Visit report: a maker of robot tooling that sells from a catalogue to cell builders and small production shops.

They want a three-jaw pneumatic parallel gripper for round parts such as rings, hubs and flanges. Their customers bolt on their own fingers and hold the part from outside or in its bore. The jaws must centre it. Volume: 250 a year.

What it must do:
- Grip with 6,340 N in total at 6.9 bar, and still work at 1.4 bar.
- Hold 16 kg by friction alone, at a coefficient of 0.1 with a fourfold reserve.
- Take fingers up to 152 mm long, measured from the middle of the finger face.
- Move each jaw 14.2 mm, in half a second at most.
- Return to the same grip within 0.05 mm.
- Survive one jaw meeting the part alone.
- Work from -35 to 80 °C, about a million cycles a year, with routine care done on the robot.
- Stay within 5 kg, 105 mm of height and a 210 mm circle with the jaws open, all without fingers.

What it must fit:
- Robot plate: three M10 screws, equally spaced on a 133.35 mm circle. Two 6 mm dowels sit on the same circle, 90° to each side of one screw. Some robots need M8 screws put in from the gripper's side instead.
- Air: two R1/8 taper fittings, side by side, on the side of that same screw. Some users feed air through the plate, so the mounting face also needs two M5 openings, 62.5 mm from the centre towards that screw and 15 mm to each side.
- Fingers: a flat face with four M8 threads on a 16 mm square.
- Switches: 4 mm round magnetic ones, added by the user, to sense both ends of travel.

The maker has a general machine shop with sheet-metal, welding and press work. Its suppliers offer castings, forgings, extrusions, mouldings, heat treatment, coatings and standard parts.

## Design

**What the grip and the long finger ask**

1. **Load cases.** 6,340 N is 2,113 N a jaw. By friction it holds 6,340 × 0.1 / (4 × 9.81) = 16.2 kg. On a 152 mm finger it tilts the jaw with 2,113 × 0.152 = 321 N m. The third case is one jaw taking the whole thrust.

**One thrust, three jaws in step**

2. **A single central piston drives all the jaws.** Three radial cylinders would each need 2,113 / 0.69 = 3,062 mm², a 62 mm bore before any friction. They would still need a linkage to centre the part.

3. **A three-arm wedge turns the thrust outwards.** Each arm ends in a sloping T-head that runs in a T-slot of one jaw. It pushes the jaw out on the way down and pulls it in on the way up, so the gripper works on outside and inside grips.

4. **The slope is 37° to the axis.** 18.9 mm of piston travel gives 18.9 × tan 37° = 14.2 mm of jaw. At 45° the same piston would grip with only 4.7 kN. At 30° a 101 mm bore would do, but the longer stroke adds 11.5 mm to both rooms together and brings the height to 105.6 mm, past the limit. The bolt circle would keep the body just as wide.

5. **The bore is 114.3 mm.** Closing is the weaker direction, because the 25.3 mm shaft takes area: 0.69 × 9,758 - 150 N of seal drag = 6,583 N. With greased faces at friction 0.1, the grip is 6,583 × (1 / tan 42.7° - 0.1) = 6.47 kN. The tilt of a 32 mm finger adds guide friction and leaves about 6.4 kN. A 110 mm bore gives 5.96 kN even before that, and fails.

**Holding a jaw straight under 321 N m**

6. **Each jaw is a rectangular bar in a slot 32.5 wide and 31.5 high, closed by a cover.** Two guide rods in the same width, with a 12 mm arm between them, could be 10 mm thick at most. They would see 160 N m / 98 mm³ = 1,630 MPa. The slot's height follows from the head and its travel: 11.2 + 18.9, with 0.5 spare below and 0.9 above.

7. **The jaw's heel runs on inwards as a low toe under the hub.** With the jaws open, about 48 mm of guide stays on the cover. The tilt then presses on the cover with about 321 / (2/3 × 0.048) = 10 kN.

8. **Twelve M8 screws hold the 8 mm cover, four round each jaw.** In a bore grip that force acts near the rim, about 66 mm out. Each outer screw sees 10 × (66 - 30) / (59 - 30) / 2 = 6.2 kN, against 14 kN of preload. A 6 mm cover would bend near its long-life limit here; 8 mm cuts that stress to (6 / 8)² = 56 percent.

**Keeping side load off the seals**

9. **Piston and wedge run on two bearings.** The upper is a wear band in the piston. The lower is the wedge's hub, whose three ground lobes slide on lands between the jaw slots with 0.05 mm of play. The shaft clears its bore by 0.25 mm a side and touches only its seal. One blocked jaw tilts the pair: the wear band, 37.5 mm above the lobes, then carries about 6.93 × 48.6 / 37.5 = 9 kN, or 20 MPa over 114.3 × 3.9 mm.

10. **The wedge's arms are 12 wide and 14 high at the root.** With the whole opening thrust on one arm, bending is 6,930 × 24.6 / 392 mm³ = 435 MPa. That calls for case-hardening steel, with a core yield of about 650 MPa.

11. **The piston stops on small rings.** Its hub meets the floor and a raised ring meets the cap, so the wedge never strikes cover or body, and air reaches most of the piston at once.

**Air, switches and grease in a crowded wall**

12. **Air enters through 3 mm holes at the two ends of the cylinder.** A stroke sweeps 194 cm³. In half a second that is 55 m/s through the hole. The M5 openings in the mounting face lead into the same ports and are plugged when unused.

13. **A full ring magnet in the piston works the switches at any piston angle.** They slide into two keyhole grooves in the outer wall from the mounting face, before the gripper is bolted on, and their leads leave through the grooves' open sides. The gripper has no cables of its own.

14. **A flat 6.4 mm cap closes the cylinder, held by a spiral ring.** This needs no screws in a wall that already holds the mounting threads. Only 1.3 mm is left between an M10 thread and the ring's groove.

15. **Three flush grease nipples sit in the cover, under the T-slots of the closed jaws.** They can be reached with the gripper on the robot. Grooves spread the grease over the guide faces.

**Making 250 a year**

- Body: 7075-T6, turned and milled, hard anodised and sealed with PTFE. A casting would still need every bore, slot and seat machined.
- Cover: 7075-T6 plate, milled, with the same coating.
- Jaws: 16MnCr5, milled, case-hardened, ground outside and hard chromed. No wheel reaches the T-slot, so it is finish-milled soft, with 0.2 mm of play for the quench, and polished by tumbling.
- Wedge: 16MnCr5, turned and milled in one piece with its shaft, case-hardened, ground, and nickel plated on the shaft.
- Piston and cap: 7075-T6, turned and anodised.
- Label: aluminium foil, laser-cut and rolled.
- Bought: O-rings, wear band, magnet, spiral ring, nipples, screws, bonded washer, dowels, plugs and check valves.

**Assembly, from the cover up**

1. Press the nipples into the cover and lay it sliding face up. Stand the wedge on it and slide each greased jaw down its T-head.
2. Fit the dowels and shaft seal to the body and lower it. It takes the jaws first, then the lobes, which centre the shaft for its seal.
3. Tighten the cover screws to 22 N m, with threadlocker.
4. Glue the magnet into the piston, add band and seal, and push the piston onto the shaft. Fit washer and M10 screw at 30 N m. This clamps with about 30 / (0.2 × 0.01) = 15 kN, over twice the closing thrust.
5. Fit the cap and its ring, plug the M5 openings, test, and stick on the label.

For a new piston seal, take out any held part and open the hand vents of both check valves first, as they can keep the cylinder under pressure with the air line off. The gripper then comes off the robot and opens from the cap side. The shaft seal needs the body lifted off.

**Check against the brief**

- Grip of 6,340 N: to be tested on short fingers, where the estimate of 6.4 kN has only 1 percent to spare. Missed on 152 mm fingers, where guide friction leaves an estimated 4.4 kN. The full grip there needs 6,340 / 4,400 = 1.44 times the thrust, so a second piston, whose stroke alone takes the height past 105 mm. With the wall round that stroke it adds at least 0.7 kg, which takes the mass past 5 kg. One jaw alone would then bend its arm at 1.44 × 435 = 626 MPa or more, too near the core's yield, so the wedge's arms and the shaft's root must be thicker too. Worn-out grease also takes it below target, so the greasing interval, now a million cycles, must be cut if the tested grip falls short before it ends.
- 16 kg with fourfold reserve: to be tested on short fingers, as it needs nearly the full grip. Missed on the longest, which hold 4,400 × 0.1 / (4 × 9.81) = 11 kg. The second piston would cure this too.
- 152 mm fingers: to be tested. In a bore grip at full force, the cover bends at about 56 percent of its long-life limit.
- 1.4 bar: to be tested with the check valves, which must open at that pressure. The gripper alone meets it by calculation: 0.14 × 9,758 = 1,366 N, against 150 N of seal drag.
- Travel: to be tested. The slope gives 14.2 mm. The T-slot's play takes 0.2 / cos 37° = 0.25 mm of it, and the cap's lift under pressure gives back about as much.
- Half a second: to be tested, with the check valves fitted.
- 0.05 mm: to be tested. Air takes up the wedge's play the same way at every grip.
- One jaw alone: to be tested. The arm bends at 435 MPa, but the hard skin at the shaft's root sees an estimated local 790 MPa. That skin's fatigue limit has to be worked out before release, and the root made thicker if it is lower.
- -35 to 80 °C: to be tested. The coated jaws have 0.07 mm of play, and cooling by 55 °C takes 0.02 mm of it.
- A million cycles, with care on the robot: greasing met; life to be tested.
- Mass: met without the check valves, 4.48 kg. That leaves 0.5 kg for the two, which have yet to be weighed.
- Height: met, 94.1 mm.
- Open circle: met without the check valves, 186 mm over the jaw corners. On the side ports, valves 20 mm wide may stand out by √(105² - 25²) - 70.8 = 31 mm at most; whether they do has yet to be checked.
- Robot plate: met, with three M10 and two 6 H7 dowel holes on 133.35 mm; the 8.5 mm core holes let M8 screws through.
- Air: met, with two Rp1/8 ports, and two M5 openings 62.5 mm out and 15 mm to each side.
- Fingers: met, with four M8 on a 16 mm square.
- Switches: they fit; switching to be tested.

Two more points stay open. The jaws have no wipers, so chips and coolant can enter the guides. Will your customers use the gripper among them? Then each jaw slot needs a wiper at its mouth, which the model lacks. No spring holds the part if air fails. Two pilot-operated check valves therefore come in the box, one for each air inlet, to lock the grip in. Each is opened by pressure in the other's line and has a hand vent for service. Where air comes through the plate, they go into that plate's inlets. How long they hold 16 kg, and whether they work from -35 to 80 °C, has to be tested.

The check valves' tests and the fatigue limit at the shaft's root hold up the gripper's release. The model that follows still lacks the second piston, and the thicker wedge arms and shaft root that go with it. Do you need the full grip and 16 kg on 152 mm fingers, in a gripper taller than 105 mm and heavier than 5 kg? Until you decide, those fingers may carry 11 kg at most.

design.py (build123d, millimetres) builds the pieces and their assembly, and ends with product, the parts list, where each made piece names the folder of its shop programs. Its other words: bodies: what moves as one, the first standing still; joins: how the copies of a body hold; joints: a tree, each at 0 in the pose drawn; flexible: thin and springy; stops: copies that meet at the end of a range; loops: pins that close a linkage; order: each copy with the way it comes from, and how far; show: about six seconds of the product at work; stands: false if it is held, hung or bolted down; mounted: what a wall, door or bench holds; along: threaded on before the wire is fixed; part_of: the larger machine; yearly: how many are made in a year; spec: the ratings, loads, sizes and flows of such a product; drives: what moves each axis; tools: tool points with their payload.

FILE: design.py
"""Three-jaw pneumatic parallel gripper, 114.3 bore, standing on its cover.

The piston pushes a three-arm wedge. Each arm ends in a sloping T-head that
runs in the T-slot of one jaw: down opens the jaws, up closes them.
Piston and wedge run on two bearings, the piston's wear band and the three
lobes of the wedge's hub, so that no metal touches a face that a seal runs on.
"""
from math import cos, hypot, pi, radians, sin, tan

from build123d import *


# Housing. Heights count from the cover's outer face; the ports face +X.
HEIGHT = 94.1
BODY_D = 148
COVER_T = 8  # at 6, a bore grip on the longest fingers would bend it near its long-life limit
RIM_CHAMFER = 1.5
EDGE = 0.5  # broken edges and lead-ins
SEAM = 0.3  # chamfer on both sides of the seam between body and cover
RUN_OUT = 10  # cuts that open to the outside run on by this much
PORT_SIDE = 210  # where the ports face in the product
JAW_ANGLE = 60  # first jaw, from the ports

# Cylinder
BORE_D = 114.3
FLOOR_Z = 48.5
BORE_RELIEF_D, BORE_RELIEF_Z = 115.6, 81.6  # lets the piston seal pass the upper air hole uncut
SEAL_LEAD_ANGLE = 25
SHAFT_BORE_D, SHAFT_BORE_LEAD = 25.8, 1  # clears the shaft by 0.25 a side; the lead-in also clears its root radius with the jaws closed
MOUTH_D = 120.5
MOUTH_ANGLE = 30
CAP_SEAT_D = 117.5  # 4 5/8 inch housing for the spiral ring
CAP_SEAT_Z = 83
CAP_TOP_Z = 89.4
RING_GROOVE_D, RING_GROOVE_W = 120.8, 1.85  # 0.2 of play over cap and ring once coated, 0.08 at the tightest sizes
GROOVE_LEAD = 0.8  # length of the lead-in that takes the cap seal past that groove
RING_BORE_D, RING_T = 109, 1.6
RING_GAP, RING_GAP_AT = 8, 345  # degrees that the step at each of the ring's two ends spans, and where they lie

# O-rings as bore and cord, in nitrile for -35 to 80 C, with their grooves
PISTON_SEAL = (107.5, 3.53)
SHAFT_SEAL = (25, 2.62)
CAP_SEAL = (114, 2)
PISTON_GROOVE_D, PISTON_GROOVE_W = 108.4, 4.8
SHAFT_GROOVE_D, SHAFT_GROOVE_W = 29.7, 3.6
CAP_GROOVE_D, CAP_GROOVE_W = 114.4, 2.7
CAP_LAND = 2.5  # above the cap's groove, where the retaining ring bears: 30 MPa at 6.9 bar

# Threads as major diameter, pitch, tap drill and countersink
M5 = (5, 0.8, 4.2, 5.5)
M8 = (8, 1.25, 6.8, 9.5)
M10 = (10, 1.5, 8.5, 10.6)
RP18 = (9.728, 0.907, 8.6, 10.4)  # Rp1/8 to ISO 7-1: a taper R1/8 fitting seals in the thread
DRILL_POINT = 140

# Mounting face: three M10 that also pass M8 screws from below, and two dowel holes 6 H7
MOUNT_PCD = 5.25 * IN
MOUNT_THREAD = 20
POCKET_W, POCKET_Z = 14.5, 49  # room for an ISO 4762 M8 head
DOWEL_D, DOWEL_L = 6, 16
DOWEL_DRILL, DOWEL_CHIP_ROOM = 5.8, 1
MOUNT_DOWEL_DEPTH = 12
MOUNT_DOWEL_MOUTH = 7.5

# Air ports Rp1/8, each with a manifold port M5 above it
PORT_Y = 15
UPPER_PORT_Z, LOWER_PORT_Z = 83.6, 53
SPOT_D, SPOT_X = 11.3, 70.8
PORT_THREAD, PORT_DEPTH = 7.5, 10.8
AIR_D, AIR_END_X = 3, 53  # hole from the port into the cylinder
UPPER_AIR_Z, LOWER_AIR_Z = 82.4, 50.3
MANIFOLD_X = 62.5
MANIFOLD_THREAD = 7
PLUG_L, PLUG_SUNK = 5, 0.4  # set screws with thread sealant

# Keyhole grooves for 4 mm round magnetic switches
SENSOR_X, SENSOR_Y = 62.5, 26.5
SENSOR_D, SENSOR_MOUTH = 4.3, 5.3
SENSOR_NECK = 3
FLARE_X, FLARE_ANGLE = 67, 60

# Cover fastening, placed along and across each jaw slot
# Gripping in a bore on the longest fingers presses the cover's rim with 8 to 10 kN; the outer screws then go from 14 to 15.4 kN.
COVER_SCREW_X = (30, 59)
COVER_SCREW_Y = 24
COVER_SCREW_L, COVER_SCREW_HEAD, COVER_SCREW_RIM = 20, 16, 0.4  # DIN 7991 M8
COVER_THREAD, COVER_DRILLED, COVER_THREAD_MOUTH = 16.5, 21, 8.6
COVER_HOLE_D, COVER_SINK_D = 9, 17
COVER_DOWEL_X = 44.5
DOWEL_PRESS_D, COVER_DOWEL_DEPTH = 5.98, 12  # in the body: 0.012 to 0.032 tight on an m6 dowel
DOWEL_SLIP_D, DOWEL_SLIP_DEPTH, DOWEL_SLIP_DRILLED = 6.05, 4.3, 4.8  # in the cover: blind, so that no dowel can drop out
LIGHTENING_D, LIGHTENING_R, LIGHTENING_DEPTH = 18, 47, 34

# Jaws. Radii count from the gripper's axis, with the jaw closed.
SLOT_W, SLOT_H = 32.5, 31.5
JAW_PLAY = 0.12  # 0.07 once coated; 0.02 at the tightest sizes and -35 C
JAW_FACE_R = 77.3
JAW_HEEL_R, HEEL_ROUND = 15, 9  # rounded to clear the roots of the wedge's arms
JAW_TOE_R, TOE_H, TOE_FILLET = 11, 5.5, 2  # the heel runs on under the hub, and bears on the cover with two full pads
FINGER_PITCH = 16  # four M8 for the finger
FINGER_THREAD, FINGER_DRILLED = 14, 18

# Wedge drive
WEDGE_ANGLE = 37  # to the axis
PISTON_STROKE = 18.9
HOOK_R = 33  # the T-slot's inner flank, at the jaw's mid-height
# The T-slot is not wire-cut or ground: it is finish-milled soft, with play for the quench, and polished in the tumbler
TEE_W, TEE_T, TEE_NECK = 21.6, 7, 13
WEDGE_PLAY = 0.2  # the air always takes it up toward the part
ROOT_R = 0.5  # in the corners of the T-slot and under the T-head
HEAD_W, HEAD_H, HEAD_EDGE = 21, 11.2, 0.4
WEDGE_D, WEB_W = 104, 12
WEDGE_ROOM = 0.5  # over the cover; at the top, room is left for the cap's flex and the ring's play
HUB_RISE, RISE_R, TAPER_R = 2.8, 24, 42  # hub and arms stand higher than the heads, and taper down between these radii
HUB_FACE_R, ARM_FILLET = 14, 9.5
SHAFT_D, SHAFT_FILLET, SHAFT_LEAD = 25.3, 2, 1.2
SHAFT_THREAD, SHAFT_DRILLED = 16.5, 21

# Lower bearing: three ground lobes of the hub slide on three lands between the jaw slots
LAND_R, LOBE_PLAY = 21.4, 0.05  # 0.035 once coated
HUB_ROOM_FILLET = 10.5
CHANNEL_W = 13.5  # in the roof of each slot, for the raised arm

# Upper bearing: a split wear band in a 4 mm groove of the piston
BAND_W, BAND_T, BAND_GAP = 3.9, 1.55, 2
BAND_PLAY, BAND_GROOVE_W = 0.1, 4.1

# Piston and cap
PISTON_D, PISTON_LAND, PISTON_CHAMFER = BORE_D - 0.6, 1.5, 0.7
HUB_D, PISTON_HUB_H = 40, 1  # stops on the floor
STOP_R, STOP_W, STOP_H = 40, 3, 0.8  # ring that stops on the cap; the two puller holes let the air across it
PULLER_THREAD, PULLER_DRILLED = 6, 9  # two M5 to hold the piston by, and to draw it
SOCKET_D, SOCKET_DEPTH, SOCKET_EDGE = SHAFT_D + 0.06, 3.5, 0.3
SCREW_HOLE_D = 10.5
SCREW_SEAT_D, SCREW_SEAT_DEPTH = 18, 7
SCREW_L, SCREW_HEAD_D, SCREW_HEAD_H = 20, 16, 6  # DIN 7984 M10
WASHER = (10.7, 16, 1.5)  # bonded seal for M10
MAGNET = (94, 104, 5)  # a full ring, so that the piston may stand at any angle; about 6 mT in the sensor grooves
MAGNET_PLAY = 0.2
CAP_D = CAP_SEAT_D - 0.1

# Lubrication
# Lithium EP grease with MoS2, NLGI 2, for -35 to 80 C: 1 g on each jaw and T-head, and a film on lobes, bore and seals.
# A flush nipple lies under the T-slot of each closed jaw, and takes 1 g every million cycles. The hard anodising is sealed with PTFE.
NIPPLE_R = 26
NIPPLE_D, NIPPLE_L, NIPPLE_HEAD_D, NIPPLE_HEAD_H = 4, 3.5, 6, 1.5
NIPPLE_PRESS_D, NIPPLE_SEAT_D, NIPPLE_SEAT_DEPTH = 3.97, 6.5, 2
GREASE_D, GREASE_DEPTH = 3, 0.6  # round-bottomed grooves, which stay inside the body when the jaws are open
JAW_GREASE_L, HEAD_GREASE_L = 24, 14
GREASE_BELOW_X, GREASE_ABOVE_X, GREASE_FEED_R = (38, 50), 30, 55

# Label over the first jaw, left blank
LABEL_L, LABEL_H, LABEL_T = 58.5, 26, 0.2
LABEL_CORNER, LABEL_Z = 2, 74.5

PISTON_DOWN = 2.8
BAR = 6.9  # highest working pressure
GRIP_FORCE, FINGER_L, PAYLOAD = 6340, 152, 16  # N of all three jaws; longest finger; kg

# Sizes that follow from those above
BODY_R = BODY_D / 2
MOUNT_R = MOUNT_PCD / 2
WEB_Z = COVER_T + SLOT_H
JAW_Z = COVER_T + SLOT_H / 2
COVER_SCREW_HEAD_H = COVER_SCREW_RIM + (COVER_SCREW_HEAD - M8[0]) / 2
JAW_W, JAW_H = SLOT_W - JAW_PLAY, SLOT_H - JAW_PLAY
HUB_ROOM_Z = WEB_Z + HUB_RISE
SHAFT_SEAL_Z = (HUB_ROOM_Z + FLOOR_Z) / 2
MOUTH_Z = HEIGHT - (MOUTH_D - CAP_SEAT_D) / 2 / tan(radians(MOUTH_ANGLE))
SEAL_LEAD = tan(radians(SEAL_LEAD_ANGLE))
BORE_LEAD = (BORE_RELIEF_D - BORE_D) / 2 / SEAL_LEAD
GROOVE_LEAD_D = CAP_SEAT_D + 2 * GROOVE_LEAD * tan(radians(MOUTH_ANGLE))
SLOPE = tan(radians(WEDGE_ANGLE))
JAW_STROKE = PISTON_STROKE * SLOPE
PISTON_H = CAP_SEAT_Z - STOP_H - PISTON_STROKE - FLOOR_Z  # without its stop ring
BAND_Z = PISTON_HUB_H + PISTON_LAND + BAND_GROOVE_W / 2
BAND_GROOVE_D = BORE_D - BAND_PLAY - 2 * BAND_T
PISTON_SEAL_Z = BAND_Z + BAND_GROOVE_W / 2 + PISTON_LAND + PISTON_GROOVE_W / 2
MAGNET_R, MAGNET_GROOVE_W = (MAGNET[0] + MAGNET[1]) / 4, (MAGNET[1] - MAGNET[0]) / 2 + MAGNET_PLAY
MAGNET_DEPTH = MAGNET[2] + MAGNET_PLAY
CAP_H = CAP_TOP_Z - CAP_SEAT_Z
CAP_SEAL_Z = CAP_H - CAP_LAND - CAP_GROOVE_W / 2
WEDGE_OPEN_Z = COVER_T + WEDGE_ROOM + HEAD_H / 2  # the heads' mid-height, with the jaws open
HUB_TOP = HEAD_H / 2 + HUB_RISE
SHAFT_TOP = FLOOR_Z + SOCKET_DEPTH - WEDGE_OPEN_Z
LOBE_R = LAND_R - LOBE_PLAY
# Flanks of the T-slot and the T-head, as distances from the piece's origin, square to the slope
TEE_IN = HOOK_R * cos(radians(WEDGE_ANGLE))
HEAD_IN = TEE_IN + (WEDGE_OPEN_Z + PISTON_STROKE - JAW_Z) * sin(radians(WEDGE_ANGLE)) + WEDGE_PLAY / 2
HEAD_T = TEE_T - WEDGE_PLAY
TEE_RUN = TEE_T / cos(radians(WEDGE_ANGLE))  # the T-slot's length along the jaw
HOOK_ABOVE_R, HOOK_BELOW_R = HOOK_R + JAW_H / 2 * SLOPE, HOOK_R - JAW_H / 2 * SLOPE  # where it leaves the jaw
HEAD_HEEL_R = HEAD_IN / cos(radians(WEDGE_ANGLE)) - HEAD_H / 2 * SLOPE
WING_CUT = (HEAD_H + HUB_RISE) * sin(radians(WEDGE_ANGLE))  # how far behind its hooks the blank of a head is cut away
HEAD_OUT_R = (HEAD_IN + HEAD_T) / cos(radians(WEDGE_ANGLE))
PORTS = [(PORT_Y, UPPER_PORT_Z, UPPER_AIR_Z), (-PORT_Y, LOWER_PORT_Z, LOWER_AIR_Z)]

BOTTOM = (Align.CENTER, Align.CENTER, Align.MIN)
TOP = (Align.CENTER, Align.CENTER, Align.MAX)
OUTWARD = (Align.MIN, Align.CENTER)
# Square to the wedge's slope: x across the flanks, y across the jaw
SLOPE_PLANE = Plane.XY.rotated((0, WEDGE_ANGLE, 0))


def turned(x, y, angle):
    """A point turned about the gripper's axis."""
    a = radians(angle)
    return (x * cos(a) - y * sin(a), x * sin(a) + y * cos(a))


THIRDS = (0, 120, 240)
MOUNT_HOLES = [turned(MOUNT_R, 0, a) for a in THIRDS]
MOUNT_DOWELS = [(0, MOUNT_R), (0, -MOUNT_R)]
SENSOR_HOLES = [(SENSOR_X, SENSOR_Y), (SENSOR_X, -SENSOR_Y)]
COVER_SCREWS = [turned(x, side * COVER_SCREW_Y, JAW_ANGLE + a) for a in THIRDS for x in COVER_SCREW_X for side in (1, -1)]
COVER_DOWELS = [turned(COVER_DOWEL_X, side * COVER_SCREW_Y, side * JAW_ANGLE) for side in (1, -1)]
NIPPLES = [turned(NIPPLE_R, 0, JAW_ANGLE + a) for a in THIRDS]
PULLER_HOLES = [(STOP_R, 0), (-STOP_R, 0)]


def point(d):
    """Length of a drill's point."""
    return d / 2 / tan(radians(DRILL_POINT / 2))


def drilled(d, depth, mouth=0, thread=0, thread_depth=0, flat=False):
    """The room of a hole that goes down from z = 0, with its countersink, threaded or reamed length and drill point."""
    top = max(d, thread) / 2
    wall = [(mouth / 2, 0), (top, top - mouth / 2)] if mouth else [(top, 0)]
    if thread:
        wall += [(top, -thread_depth), (d / 2, -thread_depth)]
    with BuildPart() as room:
        with BuildSketch(Plane.XZ):
            Polygon((0, 0), (0, -depth - (0 if flat else point(d))), (d / 2, -depth), *reversed(wall), align=None)
        revolve(axis=Axis.Z)
    return room.part


def tapped(size, thread_depth, depth, flat=False):
    major, _, core, mouth = size
    return drilled(core, depth, mouth, major, thread_depth, flat)


def reamed(d, depth, mouth):
    return drilled(DOWEL_DRILL, depth + DOWEL_CHIP_ROOM, mouth, d, depth)


def grease_groove(length):
    """The room of a groove along X in a face at z = 0, between the centres of its round ends."""
    with BuildPart() as room:
        with BuildSketch():
            SlotCenterToCenter(length, GREASE_D)
            split(bisect_by=Plane.XZ)
        revolve(axis=Axis.X)
    return room.part.moved(Pos(0, 0, GREASE_D / 2 - GREASE_DEPTH))


def screw_pockets():
    """The three round-backed pockets for the heads of the through screws."""
    with BuildSketch() as pockets:
        with PolarLocations(MOUNT_R, 3):
            Circle(POCKET_W / 2)
            Rectangle(RUN_OUT, POCKET_W, align=OUTWARD)
    return pockets.sketch


def make_body():
    flare = SENSOR_NECK / 2 + RUN_OUT * tan(radians(FLARE_ANGLE / 2))
    with BuildPart() as body:
        # Turned shape: shaft bore with its seal groove, cylinder, cap seat and ring groove
        with BuildSketch(Plane.XZ):
            Polygon(
                (SHAFT_BORE_D / 2 + SHAFT_BORE_LEAD, COVER_T), (BODY_R - SEAM, COVER_T), (BODY_R, COVER_T + SEAM),
                (BODY_R, HEIGHT - RIM_CHAMFER), (BODY_R - RIM_CHAMFER, HEIGHT),
                (MOUTH_D / 2, HEIGHT), (CAP_SEAT_D / 2, MOUTH_Z), (CAP_SEAT_D / 2, CAP_TOP_Z + RING_GROOVE_W),
                (RING_GROOVE_D / 2, CAP_TOP_Z + RING_GROOVE_W), (RING_GROOVE_D / 2, CAP_TOP_Z), (GROOVE_LEAD_D / 2, CAP_TOP_Z),
                (CAP_SEAT_D / 2, CAP_TOP_Z - GROOVE_LEAD), (CAP_SEAT_D / 2, CAP_SEAT_Z),
                (BORE_RELIEF_D / 2, CAP_SEAT_Z), (BORE_RELIEF_D / 2, BORE_RELIEF_Z), (BORE_D / 2, BORE_RELIEF_Z - BORE_LEAD),
                (BORE_D / 2, FLOOR_Z), (SHAFT_BORE_D / 2 + SEAM, FLOOR_Z), (SHAFT_BORE_D / 2, FLOOR_Z - SEAM),
                (SHAFT_BORE_D / 2, HUB_ROOM_Z + SHAFT_BORE_LEAD), (SHAFT_BORE_D / 2 + SHAFT_BORE_LEAD, HUB_ROOM_Z), align=None)
            with Locations((0, SHAFT_SEAL_Z)):
                Rectangle(SHAFT_GROOVE_D, SHAFT_GROOVE_W, mode=Mode.SUBTRACT)
        revolve(axis=Axis.Z)

        # Jaw slots and screw pockets
        with BuildSketch() as slots:
            with PolarLocations(0, 3, JAW_ANGLE):
                Rectangle(BODY_D, SLOT_W, align=OUTWARD)
        extrude(amount=WEB_Z, mode=Mode.SUBTRACT)
        extrude(screw_pockets(), amount=POCKET_Z, mode=Mode.SUBTRACT)

        # Room for the wedge: a hexagon, three sides of which are its lands, and a channel over each arm
        with BuildSketch() as hub_room:
            RegularPolygon(LAND_R, 6, major_radius=False, rotation=30)
            fillet(hub_room.vertices(), HUB_ROOM_FILLET)
            with PolarLocations(TAPER_R / 2, 3, JAW_ANGLE):
                SlotCenterToCenter(TAPER_R, CHANNEL_W)
        extrude(amount=HUB_ROOM_Z, mode=Mode.SUBTRACT)

        # Lead-in for jaws and lobes, and the seam round the pockets
        for outline, size in ((slots.sketch + hub_room.sketch, EDGE), (screw_pockets(), SEAM)):
            with BuildSketch(Plane.XY.offset(COVER_T)):
                add(outline)
                offset(amount=size, kind=Kind.INTERSECTION)
            extrude(amount=size, taper=45, mode=Mode.SUBTRACT)

        # Holes in the cover's seat
        with Locations(*[Location((x, y, COVER_T), (180, 0, 0)) for x, y in COVER_SCREWS]):
            add(drilled(M8[2], COVER_DRILLED, COVER_THREAD_MOUTH, M8[0], COVER_THREAD), mode=Mode.SUBTRACT)
        with Locations(*[Location((x, y, COVER_T), (180, 0, 0)) for x, y in COVER_DOWELS]):
            add(reamed(DOWEL_PRESS_D, COVER_DOWEL_DEPTH, DOWEL_D + 2 * EDGE), mode=Mode.SUBTRACT)
        with Locations(Plane(origin=(0, 0, COVER_T), x_dir=(1, 0, 0), z_dir=(0, 0, -1))), PolarLocations(LIGHTENING_R, 3):
            add(drilled(LIGHTENING_D, LIGHTENING_DEPTH, flat=True), mode=Mode.SUBTRACT)

        # Mounting face
        with Locations((0, 0, HEIGHT)):
            with Locations(*MOUNT_HOLES):
                add(tapped(M10, MOUNT_THREAD, HEIGHT - POCKET_Z + 1), mode=Mode.SUBTRACT)
            with Locations(*MOUNT_DOWELS):
                add(reamed(DOWEL_D, MOUNT_DOWEL_DEPTH, MOUNT_DOWEL_MOUTH), mode=Mode.SUBTRACT)
            with Locations(*SENSOR_HOLES):
                add(drilled(SENSOR_D, HEIGHT, SENSOR_MOUTH), mode=Mode.SUBTRACT)

        # Necks and flared mouths of the sensor grooves
        with BuildSketch():
            with Locations(*SENSOR_HOLES):
                Rectangle(RUN_OUT, SENSOR_NECK, align=OUTWARD)
            with Locations((FLARE_X, SENSOR_Y), (FLARE_X, -SENSOR_Y)):
                Polygon((0, SENSOR_NECK / 2), (0, -SENSOR_NECK / 2), (RUN_OUT, -flare), (RUN_OUT, flare), align=None)
        extrude(amount=HEIGHT, mode=Mode.SUBTRACT)

        # Side ports, their holes into the cylinder, and the manifold ports above them
        for y, port_z, air_z in PORTS:
            with Locations(Location((SPOT_X, y, port_z), (0, 90, 0))):
                Cylinder(SPOT_D / 2, RUN_OUT, align=BOTTOM, mode=Mode.SUBTRACT)
                add(tapped(RP18, PORT_THREAD, PORT_DEPTH, flat=True), mode=Mode.SUBTRACT)
            with Locations(Location((MANIFOLD_X, y, air_z), (0, 90, 0))):
                add(drilled(AIR_D, MANIFOLD_X - AIR_END_X), mode=Mode.SUBTRACT)
            with Locations((MANIFOLD_X, y, HEIGHT)):
                add(tapped(M5, MANIFOLD_THREAD, HEIGHT - port_z - 1), mode=Mode.SUBTRACT)
    return body.part


def make_cover():
    with BuildPart() as cover:
        with BuildSketch():
            Circle(BODY_R)
            add(screw_pockets(), mode=Mode.SUBTRACT)
        extrude(amount=COVER_T)
        chamfer(cover.faces().sort_by(Axis.Z)[0].edges(), EDGE)
        chamfer(cover.faces().sort_by(Axis.Z)[-1].edges(), SEAM)
        # Holes for screws, grease nipples and dowels
        with Locations(*[Location((x, y, 0), (180, 0, 0)) for x, y in COVER_SCREWS]):
            CounterSinkHole(COVER_HOLE_D / 2, COVER_SINK_D / 2, counter_sink_angle=90)
        with Locations(*[Location((x, y, 0), (180, 0, 0)) for x, y in NIPPLES]):
            add(drilled(NIPPLE_SEAT_D, NIPPLE_SEAT_DEPTH, flat=True), mode=Mode.SUBTRACT)
        with Locations(*[Location((x, y, NIPPLE_SEAT_DEPTH), (180, 0, 0)) for x, y in NIPPLES]):
            add(drilled(NIPPLE_PRESS_D, COVER_T, NIPPLE_D + EDGE), mode=Mode.SUBTRACT)
        with Locations(*[(x, y, COVER_T) for x, y in COVER_DOWELS]):
            add(drilled(DOWEL_DRILL, DOWEL_SLIP_DRILLED, DOWEL_D + 2 * EDGE, DOWEL_SLIP_D, DOWEL_SLIP_DEPTH, flat=True), mode=Mode.SUBTRACT)
    return cover.part


def tee_mouth(hook_r, on_hook, on_floor):
    """The lead-in where the T-slot leaves a face at z = 0: on its sides, and on the flank that would end in a sharp edge."""
    with BuildPart() as lead_in:
        with BuildSketch():
            Rectangle(2 * (hook_r + EDGE), TEE_NECK + 2 * EDGE)
            with Locations((hook_r - on_hook, 0)):
                Rectangle(on_hook + TEE_RUN + on_floor, TEE_W + 2 * EDGE, align=OUTWARD)
        extrude(amount=-EDGE, taper=45)
    return lead_in.part


def make_jaw():
    """Along +X from the gripper's axis, with z = 0 at its mid-height."""
    top, underside = Plane.XY.offset(JAW_H / 2), Plane(origin=(0, 0, -JAW_H / 2), x_dir=(1, 0, 0), z_dir=(0, 0, -1))
    with BuildPart() as step:
        with BuildSketch(Plane.XY.offset(TOE_H - JAW_H / 2)) as heel:
            Rectangle(2 * JAW_HEEL_R, 2 * JAW_W)
            Rectangle(HOOK_R, TEE_NECK, align=OUTWARD)
            fillet([v for v in heel.vertices() if abs(v.X - JAW_HEEL_R) < 0.01 and abs(v.Y) < JAW_W / 2], HEEL_ROUND)
        extrude(amount=JAW_H)
        fillet(step.edges().group_by(Axis.Z)[0], TOE_FILLET)
    with BuildPart() as jaw:
        with Locations((JAW_TOE_R, 0, 0)):
            Box(JAW_FACE_R - JAW_TOE_R, JAW_W, JAW_H, align=(Align.MIN, Align.CENTER, Align.CENTER))
        # Step over the toe
        add(step.part, mode=Mode.SUBTRACT)
        guide_edges = jaw.faces().sort_by(Axis.Z)[0].edges() + jaw.faces().sort_by(Axis.Z)[-1].edges()
        chamfer([edge for edge in guide_edges if edge.center().X < JAW_FACE_R - EDGE], EDGE)
        # Sloping T-slot with its lead-ins
        with BuildSketch(SLOPE_PLANE):
            with Locations((TEE_IN, 0)):
                RectangleRounded(TEE_T, TEE_W, ROOT_R, align=OUTWARD)
            Rectangle(2 * TEE_IN + TEE_T, TEE_NECK)
        extrude(amount=JAW_FACE_R, both=True, mode=Mode.SUBTRACT)
        with Locations(top):
            add(tee_mouth(HOOK_ABOVE_R, EDGE, 0), mode=Mode.SUBTRACT)
        with Locations(underside):
            add(tee_mouth(HOOK_BELOW_R, 0, EDGE), mode=Mode.SUBTRACT)
        # Grease grooves across both guide faces; one along the underside feeds them from the T-slot
        with Locations(top * Pos(GREASE_ABOVE_X, 0), *[underside * Pos(x, 0) for x in GREASE_BELOW_X]):
            add(grease_groove(JAW_GREASE_L), rotation=(0, 0, 90), mode=Mode.SUBTRACT)
        with Locations(underside * Pos((NIPPLE_R + GREASE_FEED_R) / 2, 0)):
            add(grease_groove(GREASE_FEED_R - NIPPLE_R), mode=Mode.SUBTRACT)
        with Locations(Plane.YZ.offset(JAW_FACE_R)), GridLocations(FINGER_PITCH, FINGER_PITCH, 2, 2):
            add(tapped(M8, FINGER_THREAD, FINGER_DRILLED), mode=Mode.SUBTRACT)
    return jaw.part


def make_wedge():
    """Three arms with sloping T-heads on a three-lobed hub, and the shaft; z = 0 at the heads' mid-height"""
    with BuildSketch() as tee:
        with Locations((HEAD_IN, 0)):
            Rectangle(HEAD_T, HEAD_W, align=OUTWARD)
        chamfer(tee.vertices(), HEAD_EDGE)
        Rectangle(2 * HEAD_IN + HEAD_T, WEB_W)
        fillet([v for v in tee.vertices() if abs(v.X - HEAD_IN) < 0.01 and abs(v.Y) < TEE_NECK / 2], ROOT_R)
    with BuildPart() as round_head:
        # What is cut away round one head, along the slope
        with BuildSketch(SLOPE_PLANE):
            with Locations((HEAD_IN - WING_CUT, 0)):
                Rectangle(TAPER_R, 2 * HEAD_W, align=OUTWARD)
            add(tee.sketch, mode=Mode.SUBTRACT)
        extrude(amount=WEDGE_D / 2, both=True)
        # Lead-in along the head's top, and a grease groove across its outer flank
        with BuildSketch(Plane.YZ.offset(HEAD_HEEL_R)):
            with Locations((HEAD_W / 2, HEAD_H / 2), (-HEAD_W / 2, HEAD_H / 2)):
                RegularPolygon(EDGE, 4)
        extrude(amount=HEAD_W)
        with Locations(Plane(origin=(HEAD_OUT_R, 0, 0), x_dir=(0, 1, 0), z_dir=SLOPE_PLANE.x_dir)):
            add(grease_groove(HEAD_GREASE_L))
    with BuildPart() as wedge:
        with BuildSketch(Plane.XY.offset(-HEAD_H / 2)) as spider:
            RegularPolygon(HUB_FACE_R, 3, major_radius=False, rotation=60)
            RegularPolygon(LOBE_R, 3, major_radius=False, mode=Mode.INTERSECT)
            with PolarLocations(0, 3):
                Rectangle(TAPER_R, WEB_W, align=OUTWARD)
            fillet([v for v in spider.vertices() if abs(Vector(v).length - hypot(HUB_FACE_R, WEB_W / 2)) < 0.01], ARM_FILLET)
            with PolarLocations(HEAD_HEEL_R, 3):
                Rectangle(HEAD_W, HEAD_W, align=OUTWARD)
        extrude(amount=HEAD_H / 2 + SHAFT_TOP)
        chamfer(wedge.faces().sort_by(Axis.Z)[0].edges(), EDGE)
        # Turned shape: tapered arms, and the shaft with its root radius and a lead-in for its seal
        with BuildSketch(Plane.XZ) as blank:
            Polygon((0, -HEAD_H / 2), (WEDGE_D / 2, -HEAD_H / 2), (WEDGE_D / 2, HEAD_H / 2), (TAPER_R, HEAD_H / 2), (RISE_R, HUB_TOP),
                    (SHAFT_D / 2, HUB_TOP), (SHAFT_D / 2, SHAFT_TOP - SHAFT_LEAD),
                    (SHAFT_D / 2 - SHAFT_LEAD * SEAL_LEAD, SHAFT_TOP), (0, SHAFT_TOP), align=None)
            fillet(blank.vertices().sort_by_distance((SHAFT_D / 2, HUB_TOP))[0], SHAFT_FILLET)
        revolve(axis=Axis.Z, mode=Mode.INTERSECT)
        with PolarLocations(0, 3):
            add(round_head.part, mode=Mode.SUBTRACT)
        lobes = wedge.edges().filter_by(GeomType.LINE).filter_by_position(Axis.Z, HUB_TOP - 0.01, HUB_TOP + 0.01)
        chamfer([edge for edge in lobes if abs(Vector(edge.center().X, edge.center().Y).length - LOBE_R) < 0.01], EDGE)
        with Locations((0, 0, SHAFT_TOP)):
            add(tapped(M10, SHAFT_THREAD, SHAFT_DRILLED), mode=Mode.SUBTRACT)
    return wedge.part


def make_piston():
    """z = 0 at the hub, which stops on the cylinder's floor"""
    seat_z = PISTON_H - SCREW_SEAT_DEPTH
    with BuildPart() as piston:
        with BuildSketch(Plane.XZ):
            Polygon(
                (SOCKET_D / 2 + SOCKET_EDGE, 0), (HUB_D / 2, 0), (HUB_D / 2 + PISTON_HUB_H, PISTON_HUB_H),
                (PISTON_D / 2 - PISTON_CHAMFER, PISTON_HUB_H), (PISTON_D / 2, PISTON_HUB_H + PISTON_CHAMFER),
                (PISTON_D / 2, PISTON_H - PISTON_CHAMFER), (PISTON_D / 2 - PISTON_CHAMFER, PISTON_H),
                (SCREW_SEAT_D / 2 + EDGE, PISTON_H), (SCREW_SEAT_D / 2, PISTON_H - EDGE), (SCREW_SEAT_D / 2, seat_z),
                (SCREW_HOLE_D / 2, seat_z), (SCREW_HOLE_D / 2, SOCKET_DEPTH),
                (SOCKET_D / 2, SOCKET_DEPTH), (SOCKET_D / 2, SOCKET_EDGE), align=None)
            with Locations((STOP_R, PISTON_H)):
                Trapezoid(STOP_W + 2 * STOP_H, STOP_H, 45, align=(Align.CENTER, Align.MIN))
            with Locations((BAND_GROOVE_D / 2, BAND_Z)):
                Rectangle(RUN_OUT, BAND_GROOVE_W, align=OUTWARD, mode=Mode.SUBTRACT)
            with Locations((PISTON_GROOVE_D / 2, PISTON_SEAL_Z)):
                Rectangle(RUN_OUT, PISTON_GROOVE_W, align=OUTWARD, mode=Mode.SUBTRACT)
            with Locations((MAGNET_R, PISTON_H)):
                Rectangle(MAGNET_GROOVE_W, 2 * MAGNET_DEPTH, mode=Mode.SUBTRACT)
                Trapezoid(MAGNET_GROOVE_W + 2 * EDGE, EDGE, 45, rotation=180, align=(Align.CENTER, Align.MIN), mode=Mode.SUBTRACT)
        revolve(axis=Axis.Z)
        with Locations(*[(x, y, PISTON_H + STOP_H) for x, y in PULLER_HOLES]):
            add(tapped(M5, PULLER_THREAD, PULLER_DRILLED), mode=Mode.SUBTRACT)
    return piston.part


def make_cap():
    """z = 0 at its underside, which stops the piston. With the ring out, a suction lifter or 0.2 bar at the upper port frees it."""
    with BuildPart() as cap:
        Cylinder(CAP_D / 2, CAP_H, align=BOTTOM)
        chamfer(cap.edges().sort_by(Axis.Z)[0], EDGE)
        # Seal groove
        with BuildSketch(Plane.XZ):
            with Locations((CAP_GROOVE_D / 2, CAP_SEAL_Z)):
                Rectangle(RUN_OUT, CAP_GROOVE_W, align=OUTWARD)
        revolve(axis=Axis.Z, mode=Mode.SUBTRACT)
    return cap.part


def make_label():
    """Blank foil, curved round the gripper's axis and facing +X."""
    span = LABEL_L / (BODY_R + LABEL_T / 2)
    with BuildPart() as label:
        Cylinder(BODY_R + LABEL_T, LABEL_H)
        Cylinder(BODY_R, LABEL_H, mode=Mode.SUBTRACT)
        with BuildSketch(Plane.YZ):
            RectangleRounded(2 * (BODY_R + LABEL_T / 2) * sin(span / 2), LABEL_H, LABEL_CORNER)
        extrude(amount=BODY_D, mode=Mode.INTERSECT)
    return label.part


def make_retaining_ring():
    """Two turns of flat wire, drawn as one ring with a step at each end"""
    with BuildPart() as ring:
        Cylinder(RING_GROOVE_D / 2, RING_T, align=BOTTOM)
        Cylinder(RING_BORE_D / 2, RING_T, align=BOTTOM, mode=Mode.SUBTRACT)
        for z, angle in ((RING_T / 2, 0), (0, 1.5 * RING_GAP)):
            with BuildSketch(Plane.XY.offset(z)):
                Polygon((0, 0), turned(BODY_R, 0, angle - RING_GAP / 2), turned(BODY_R, 0, angle + RING_GAP / 2), align=None)
            extrude(amount=RING_T / 2, mode=Mode.SUBTRACT)
    return ring.part


def make_o_ring(bore, cord):
    """Drawn round; in its groove it is squeezed by 16 to 22 percent"""
    with BuildPart() as ring:
        Torus((bore + cord) / 2, cord / 2)
    return ring.part


def hex_socket(z, across_flats):
    with BuildSketch(Plane.XY.offset(z)) as socket:
        RegularPolygon(across_flats / 2, 6, major_radius=False)
    return socket.sketch


def make_piston_screw():
    with BuildPart() as screw:
        Cylinder(SCREW_HEAD_D / 2, SCREW_HEAD_H, align=BOTTOM)
        Cylinder(M10[0] / 2, SCREW_L, align=TOP)
        ends = screw.edges().filter_by(GeomType.CIRCLE).sort_by(Axis.Z)
        chamfer([ends[0], ends[-1]], 0.6)
        extrude(hex_socket(SCREW_HEAD_H, 7), amount=-4.5, mode=Mode.SUBTRACT)
    return screw.part


def make_cover_screw():
    radius, head = M8[0] / 2, COVER_SCREW_HEAD / 2
    with BuildPart() as screw:
        with BuildSketch(Plane.XZ):
            Polygon((0, 0), (0, -COVER_SCREW_L), (radius - 0.8, -COVER_SCREW_L), (radius, 0.8 - COVER_SCREW_L),
                    (radius, -COVER_SCREW_HEAD_H), (head, -COVER_SCREW_RIM), (head, 0), align=None)
        revolve(axis=Axis.Z)
        extrude(hex_socket(0, 5), amount=-3.5, mode=Mode.SUBTRACT)
    return screw.part


def make_manifold_plug():
    with BuildPart() as plug:
        Cylinder(M5[0] / 2, PLUG_L, align=TOP)
        chamfer(plug.edges().sort_by(Axis.Z)[0], 0.6)
        extrude(hex_socket(0, 2.5), amount=-1.6, mode=Mode.SUBTRACT)
    return plug.part


def make_dowel():
    with BuildPart() as dowel:
        Cylinder(DOWEL_D / 2, DOWEL_L, align=BOTTOM)
        chamfer(dowel.edges().filter_by(GeomType.CIRCLE), 0.6)
    return dowel.part


def make_grease_nipple():
    """z = 0 under its head; drawn shut, without its ball and spring"""
    with BuildPart() as nipple:
        Cylinder(NIPPLE_HEAD_D / 2, NIPPLE_HEAD_H, align=BOTTOM)
        Cylinder(NIPPLE_D / 2, NIPPLE_L, align=TOP)
        chamfer(nipple.edges().sort_by(Axis.Z)[0], 0.3)
        with Locations((0, 0, NIPPLE_HEAD_H)):
            Cone(0.8, 2.2, 1, align=TOP, mode=Mode.SUBTRACT)
    return nipple.part


def make_wear_band():
    with BuildPart() as band:
        Cylinder(BAND_GROOVE_D / 2 + BAND_T, BAND_W)
        Hole(BAND_GROOVE_D / 2)
        with Locations(Location((BAND_GROOVE_D / 2, 0, 0), (45, 0, 0))):
            Box(RUN_OUT, BAND_GAP, RUN_OUT, mode=Mode.SUBTRACT)
    return band.part


def make_sealing_washer():
    """Steel ring and rubber lip drawn as one"""
    bore, outer, thickness = WASHER
    with BuildPart() as washer:
        Cylinder(outer / 2, thickness, align=BOTTOM)
        Hole(bore / 2)
    return washer.part


def make_magnet():
    bore, outer, height = MAGNET
    with BuildPart() as magnet:
        Cylinder(outer / 2, height, align=BOTTOM)
        Hole(bore / 2)
    return magnet.part

PISTON_Z = FLOOR_Z + PISTON_STROKE - PISTON_DOWN
WEDGE_Z = PISTON_Z + SOCKET_DEPTH - SHAFT_TOP
WASHER_Z = PISTON_Z + PISTON_H - SCREW_SEAT_DEPTH
JAW_OUT = PISTON_DOWN * SLOPE
JAW_WAYS = [PORT_SIDE + JAW_ANGLE + a for a in THIRDS]

if __name__ == "__main__":
    housing = Rot(0, 0, PORT_SIDE)
    jaw, cover_screw, dowel = make_jaw(), make_cover_screw(), make_dowel()
    nipple, plug = make_grease_nipple(), make_manifold_plug()
    screw_sunk = (COVER_SINK_D - COVER_SCREW_HEAD) / 2 - COVER_SCREW_RIM
    assembly = Compound(children=[
        housing * make_body(),  # Body-1
        housing * make_cover(),  # Cover-1
        *[Rot(0, 0, way) * Pos(JAW_OUT, 0, JAW_Z) * jaw for way in JAW_WAYS],  # Jaw
        housing * Location((0, 0, WEDGE_Z), (0, 0, 180)) * make_wedge(),  # Wedge-1
        housing * Pos(0, 0, PISTON_Z) * make_piston(),  # Piston-1
        Pos(0, 0, CAP_SEAT_Z) * make_cap(),  # Cap-1
        Location((0, 0, LABEL_Z), (0, 0, JAW_WAYS[0])) * make_label(),  # Label-1
        Location((0, 0, CAP_TOP_Z), (0, 0, RING_GAP_AT)) * make_retaining_ring(),  # Retaining ring-1
        Pos(0, 0, CAP_SEAT_Z + CAP_SEAL_Z) * make_o_ring(*CAP_SEAL),  # Cap seal-1
        Pos(0, 0, PISTON_Z + PISTON_SEAL_Z) * make_o_ring(*PISTON_SEAL),  # Piston seal-1
        Pos(0, 0, SHAFT_SEAL_Z) * make_o_ring(*SHAFT_SEAL),  # Shaft seal-1
        Pos(0, 0, WASHER_Z) * make_sealing_washer(),  # Sealing washer-1
        Pos(0, 0, WASHER_Z + WASHER[2]) * make_piston_screw(),  # Piston screw-1
        Pos(0, 0, PISTON_Z + BAND_Z) * make_wear_band(),  # Wear band-1
        Pos(0, 0, PISTON_Z + PISTON_H - MAGNET_DEPTH) * make_magnet(),  # Magnet-1
        *[housing * Location((x, y, NIPPLE_SEAT_DEPTH), (180, 0, 0)) * nipple for x, y in NIPPLES],  # Grease nipple
        *[housing * Location((x, y, screw_sunk), (180, 0, 0)) * cover_screw for x, y in COVER_SCREWS],  # Cover screw
        *[housing * Pos(x, y, COVER_T + COVER_DOWEL_DEPTH - DOWEL_L) * dowel for x, y in COVER_DOWELS],  # Cover dowel
        *[housing * Pos(MANIFOLD_X, y, HEIGHT - PLUG_SUNK) * plug for y, _, _ in PORTS],  # Manifold plug
    ])


def place(x, y, z, angle=PORT_SIDE):
    """A point or direction of the housing, or of the jaw at that angle, in the product."""
    return [*turned(x, y, angle), z]


def copies(name, count):
    return [f"{name}-{n + 1}" for n in range(count)]


UP, DOWN = [0, 0, 1], [0, 0, -1]
JAWS = list(enumerate(JAW_WAYS, 1))
ALONG_SLOPE = (sin(radians(WEDGE_ANGLE)), 0, cos(radians(WEDGE_ANGLE)))
HEAD_MID_R = (HEAD_IN + HEAD_T / 2) / cos(radians(WEDGE_ANGLE))
CLOSED, OPEN = -PISTON_DOWN, PISTON_STROKE - PISTON_DOWN
SEAL_DRAG = 150  # N
OPENING_THRUST = round(BAR / 10 * pi * BORE_D ** 2 / 4 - SEAL_DRAG)
CLOSING_THRUST = round(BAR / 10 * pi * (BORE_D ** 2 - SHAFT_D ** 2) / 4 - SEAL_DRAG)
# Greased, at friction 0.1, the jaws give 6.4 kN closing and 6.7 kN opening on 32 mm fingers; the guides leave 4.4 kN on the longest.
JAW_FORCE = GRIP_FORCE / 3

# Supply: air only, 1.4 to 6.9 bar from the cell's 5/2 valve. The upper port opens the jaws, the lower closes them.
# No cable, board or switch is fitted; the user's magnetic switches slide into the two grooves.
# Two pilot-operated check valves come loose in the box, one for each air inlet; they are neither drawn nor weighed here.
product = {
    "name": "Three-jaw pneumatic parallel gripper",
    "yearly": 250,
    "part_of": "industrial robot",
    "pieces": {
        "Body": {"folder": "body", "material": "aluminium 7075-T6", "finish": "#7d7558 anodised aluminium"},
        "Cover": {"folder": "cover", "material": "aluminium 7075-T6", "finish": "#756a58 anodised aluminium"},
        "Jaw": {"folder": "jaw", "material": "case-hardening steel 16MnCr5", "finish": "#8f8c88 steel"},
        "Wedge": {"folder": "wedge", "material": "case-hardening steel 16MnCr5", "finish": "nickel",
                  "threads": [{"male": False, "d": M10[0], "pitch": M10[1], "from": [0, 0, SHAFT_TOP], "to": [0, 0, SHAFT_TOP - SHAFT_THREAD]}]},
        "Piston": {"folder": "piston", "material": "aluminium 7075-T6", "finish": "anodised aluminium"},
        "Cap": {"folder": "cap", "material": "aluminium 7075-T6", "finish": "#9a9b92 anodised aluminium"},
        "Label": {"folder": "label", "material": "aluminium 1050-H14", "finish": "aluminium"},
        "Retaining ring": {"bought": "spiral retaining ring (internal circlip) for a 117.5 bore, 1.6 thick", "material": "spring steel",
                           "finish": "blackened steel", "flexible": True, "grams": 26},
        "Cap seal": {"bought": "ORING 114x2", "material": "rubber NBR"},
        "Piston seal": {"bought": "ORING 107.5x3.53", "material": "rubber NBR"},
        "Shaft seal": {"bought": "ORING 25x2.62", "material": "rubber NBR"},
        "Sealing washer": {"bought": "bonded sealing washer M10, 10.7 x 16 x 1.5, steel and NBR", "material": "steel",
                           "finish": "zinc steel", "grams": 1},
        "Piston screw": {"bought": "DIN 7984 M10x20 low head socket screw, 10.9", "material": "steel", "finish": "blackened steel", "grams": 20,
                         "threads": [{"male": True, "d": M10[0], "pitch": M10[1], "from": [0, 0, 0], "to": [0, 0, -SCREW_L]}]},
        "Wear band": {"bought": "split piston guide ring for a 114.3 bore, 3.9 x 1.55, glass-filled acetal", "material": "acetal (POM)",
                      "finish": "black plastic", "flexible": True, "grams": 3},
        "Magnet": {"bought": "ring magnet 104 x 94 x 5, bonded NdFeB, axial, for 120 C", "material": "bonded NdFeB",
                   "finish": "dark grey plastic", "grams": 45},
        "Grease nipple": {"bought": "flush funnel-type grease nipple, drive-in, shank 4", "material": "steel", "finish": "zinc steel", "grams": 0.5},
        "Cover screw": {"bought": "DIN 7991 M8x20 countersunk socket screw, 10.9", "material": "steel", "finish": "blackened steel", "grams": 10,
                        "threads": [{"male": True, "d": M8[0], "pitch": M8[1], "from": [0, 0, -COVER_SCREW_HEAD_H], "to": [0, 0, -COVER_SCREW_L]}]},
        "Cover dowel": {"bought": "ISO2338 6x16"},
        "Manifold plug": {"bought": "ISO4026 M5x5"},
    },
    "bodies": {
        "housing": ["Body-1"],
        "piston": ["Piston-1", "Wedge-1", "Piston seal-1", "Piston screw-1", "Sealing washer-1", "Wear band-1", "Magnet-1"],
        **{f"jaw {n}": [f"Jaw-{n}"] for n, _ in JAWS},
    },
    "joins": [
        *[[dowel, "Body-1", "press"] for dowel in copies("Cover dowel", 2)],
        *[[nipple, "Cover-1", "press"] for nipple in copies("Grease nipple", 3)],
        ["Magnet-1", "Piston-1", "glue"],
        ["Piston seal-1", "Piston-1", "press"],  # only stretched into its groove
        ["Shaft seal-1", "Body-1", "press"],  # only sprung out into its groove
        # Threadlocker on the screws, at 30 N m for the piston's and 22 N m for the cover's; thread sealant on the plugs
        ["Piston screw-1", "Wedge-1", "glue"],
        *[[screw, "Body-1", "glue"] for screw in copies("Cover screw", 12) + copies("Manifold plug", 2)],
        ["Label-1", "Body-1", "glue"],
    ],
    "joints": [
        {"name": "piston", "type": "slide", "on": "housing", "moves": "piston", "at": [0, 0, PISTON_Z], "axis": DOWN, "range": [CLOSED, OPEN]},
        *[{"name": f"jaw {n}", "type": "slide", "on": "housing", "moves": f"jaw {n}", "at": place(MOUNT_R, 0, JAW_Z, way),
           "axis": place(1, 0, 0, way), "range": [CLOSED * SLOPE, OPEN * SLOPE]} for n, way in JAWS],
    ],
    "stops": [
        {"joint": "piston", "at": CLOSED, "between": ["Piston-1", "Cap-1"]},
        {"joint": "piston", "at": OPEN, "between": ["Piston-1", "Body-1"]},
    ],
    "loops": [{"between": [f"jaw {n}", "piston"], "type": "slot", "at": place(HEAD_MID_R, 0, WEDGE_Z, way),
               "axis": place(0, 1, 0, way), "along": place(*ALONG_SLOPE, way)} for n, way in JAWS],
    "drives": [{"joint": "piston", "by": ["Body-1", "Piston-1"], "rated": CLOSING_THRUST, "peak": OPENING_THRUST, "speed": 56}],
    "tools": [{"on": f"Jaw-{n}", "at": place(JAW_FACE_R + JAW_OUT, 0, JAW_Z, way), "payload_kg": PAYLOAD / 3} for n, way in JAWS],
    "order": [
        # The drive is laid out on the cover, where each piece lies by its own weight: the wedge stands in the middle,
        # and each greased jaw slides down its T-head until it rests on the cover
        {"put": ["Cover-1"]},
        {"put": copies("Grease nipple", 3), "from": DOWN, "travel": 10},
        {"put": ["Wedge-1"], "from": UP, "travel": 20},
        *[{"put": [f"Jaw-{n}"], "from": place(*ALONG_SLOPE, way), "travel": 45} for n, way in JAWS],
        {"group": "body", "steps": [
            {"put": ["Body-1"]},
            {"put": copies("Cover dowel", 2), "from": DOWN, "travel": 20},
            {"put": ["Shaft seal-1"], "from": UP, "travel": 60},
        ]},
        # The body comes down over them: it takes the jaws first, then the lobes, which centre the shaft for its seal, then the dowels
        {"put": ["@body"], "from": UP, "travel": 70},
        {"put": copies("Cover screw", 12), "from": DOWN, "travel": 25},
        {"group": "piston", "steps": [
            {"put": ["Piston-1"]},
            {"put": ["Magnet-1"], "from": UP, "travel": 10},
            {"put": ["Wear band-1"], "from": DOWN, "travel": 8},
            {"put": ["Piston seal-1"], "from": UP, "travel": 12},
        ]},
        # Greased, and held by its puller holes, the piston goes on at any angle; the cover backs the wedge
        {"put": ["@piston"], "from": UP, "travel": 40},
        {"put": ["Sealing washer-1"], "from": UP, "travel": 30},
        {"put": ["Piston screw-1"], "from": UP, "travel": 50},
        {"group": "cap", "steps": [{"put": ["Cap-1"]}, {"put": ["Cap seal-1"], "from": UP, "travel": 8}]},
        {"put": ["@cap"], "from": UP, "travel": 20},
        {"put": ["Retaining ring-1"], "from": UP, "travel": 10},  # wound in, one end first
        {"put": copies("Manifold plug", 2), "from": UP, "travel": 10},
        {"put": ["Label-1"], "from": place(1, 0, 0, JAW_WAYS[0]), "travel": 10},
    ],
    "show": [
        {"move": {"piston": OPEN}, "seconds": 1.2},
        {"move": {"piston": CLOSED}, "seconds": 1.4},
        {"move": {"piston": OPEN}, "seconds": 0.8},
        {"move": {"piston": CLOSED}, "seconds": 0.8},
        {"move": {"piston": OPEN}, "seconds": 0.8},
        {"move": {"piston": 0}, "seconds": 1},
    ],
    "stands": False,  # at work it is bolted to the robot by its rim
    "mounted": ["Body-1"],
    "spec": {
        "size": [None, None, HEIGHT],
        "grams": 4480,
        "mates": [["Body-1", "G1/8"], ["Body-1", "M10"], ["Body-1", f"PCD {MOUNT_PCD:g}"], ["Jaw-1", "M8"]],
        "work": [{"drive": "piston", "by": "fluid", "out": "jaw 1", "travel": JAW_STROKE, "newtons": JAW_FORCE, "rated": CLOSING_THRUST}],
        "loads": [
            {"in": "Body-1", "bar": BAR},
            # On the longest fingers, gripping from outside and in a bore
            *[{"on": f"Jaw-{n}", "newtons": JAW_FORCE, "way": place(side, 0, 0, way), "at": place(JAW_FACE_R + JAW_OUT, 0, JAW_Z - FINGER_L, way)}
              for side in (1, -1) for n, way in JAWS],
        ],
        "flows": [
            {"of": "air", "bar": BAR, "in": place(SPOT_X - 2, PORT_Y, UPPER_PORT_Z), "out": place(40, 0, CAP_SEAT_Z - PISTON_DOWN / 2), "bore": 2.5},
            {"of": "air", "bar": BAR, "in": place(SPOT_X - 2, -PORT_Y, LOWER_PORT_Z), "out": place(40, 0, (FLOOR_Z + PISTON_Z) / 2), "bore": 2.5},
        ],
    },
}
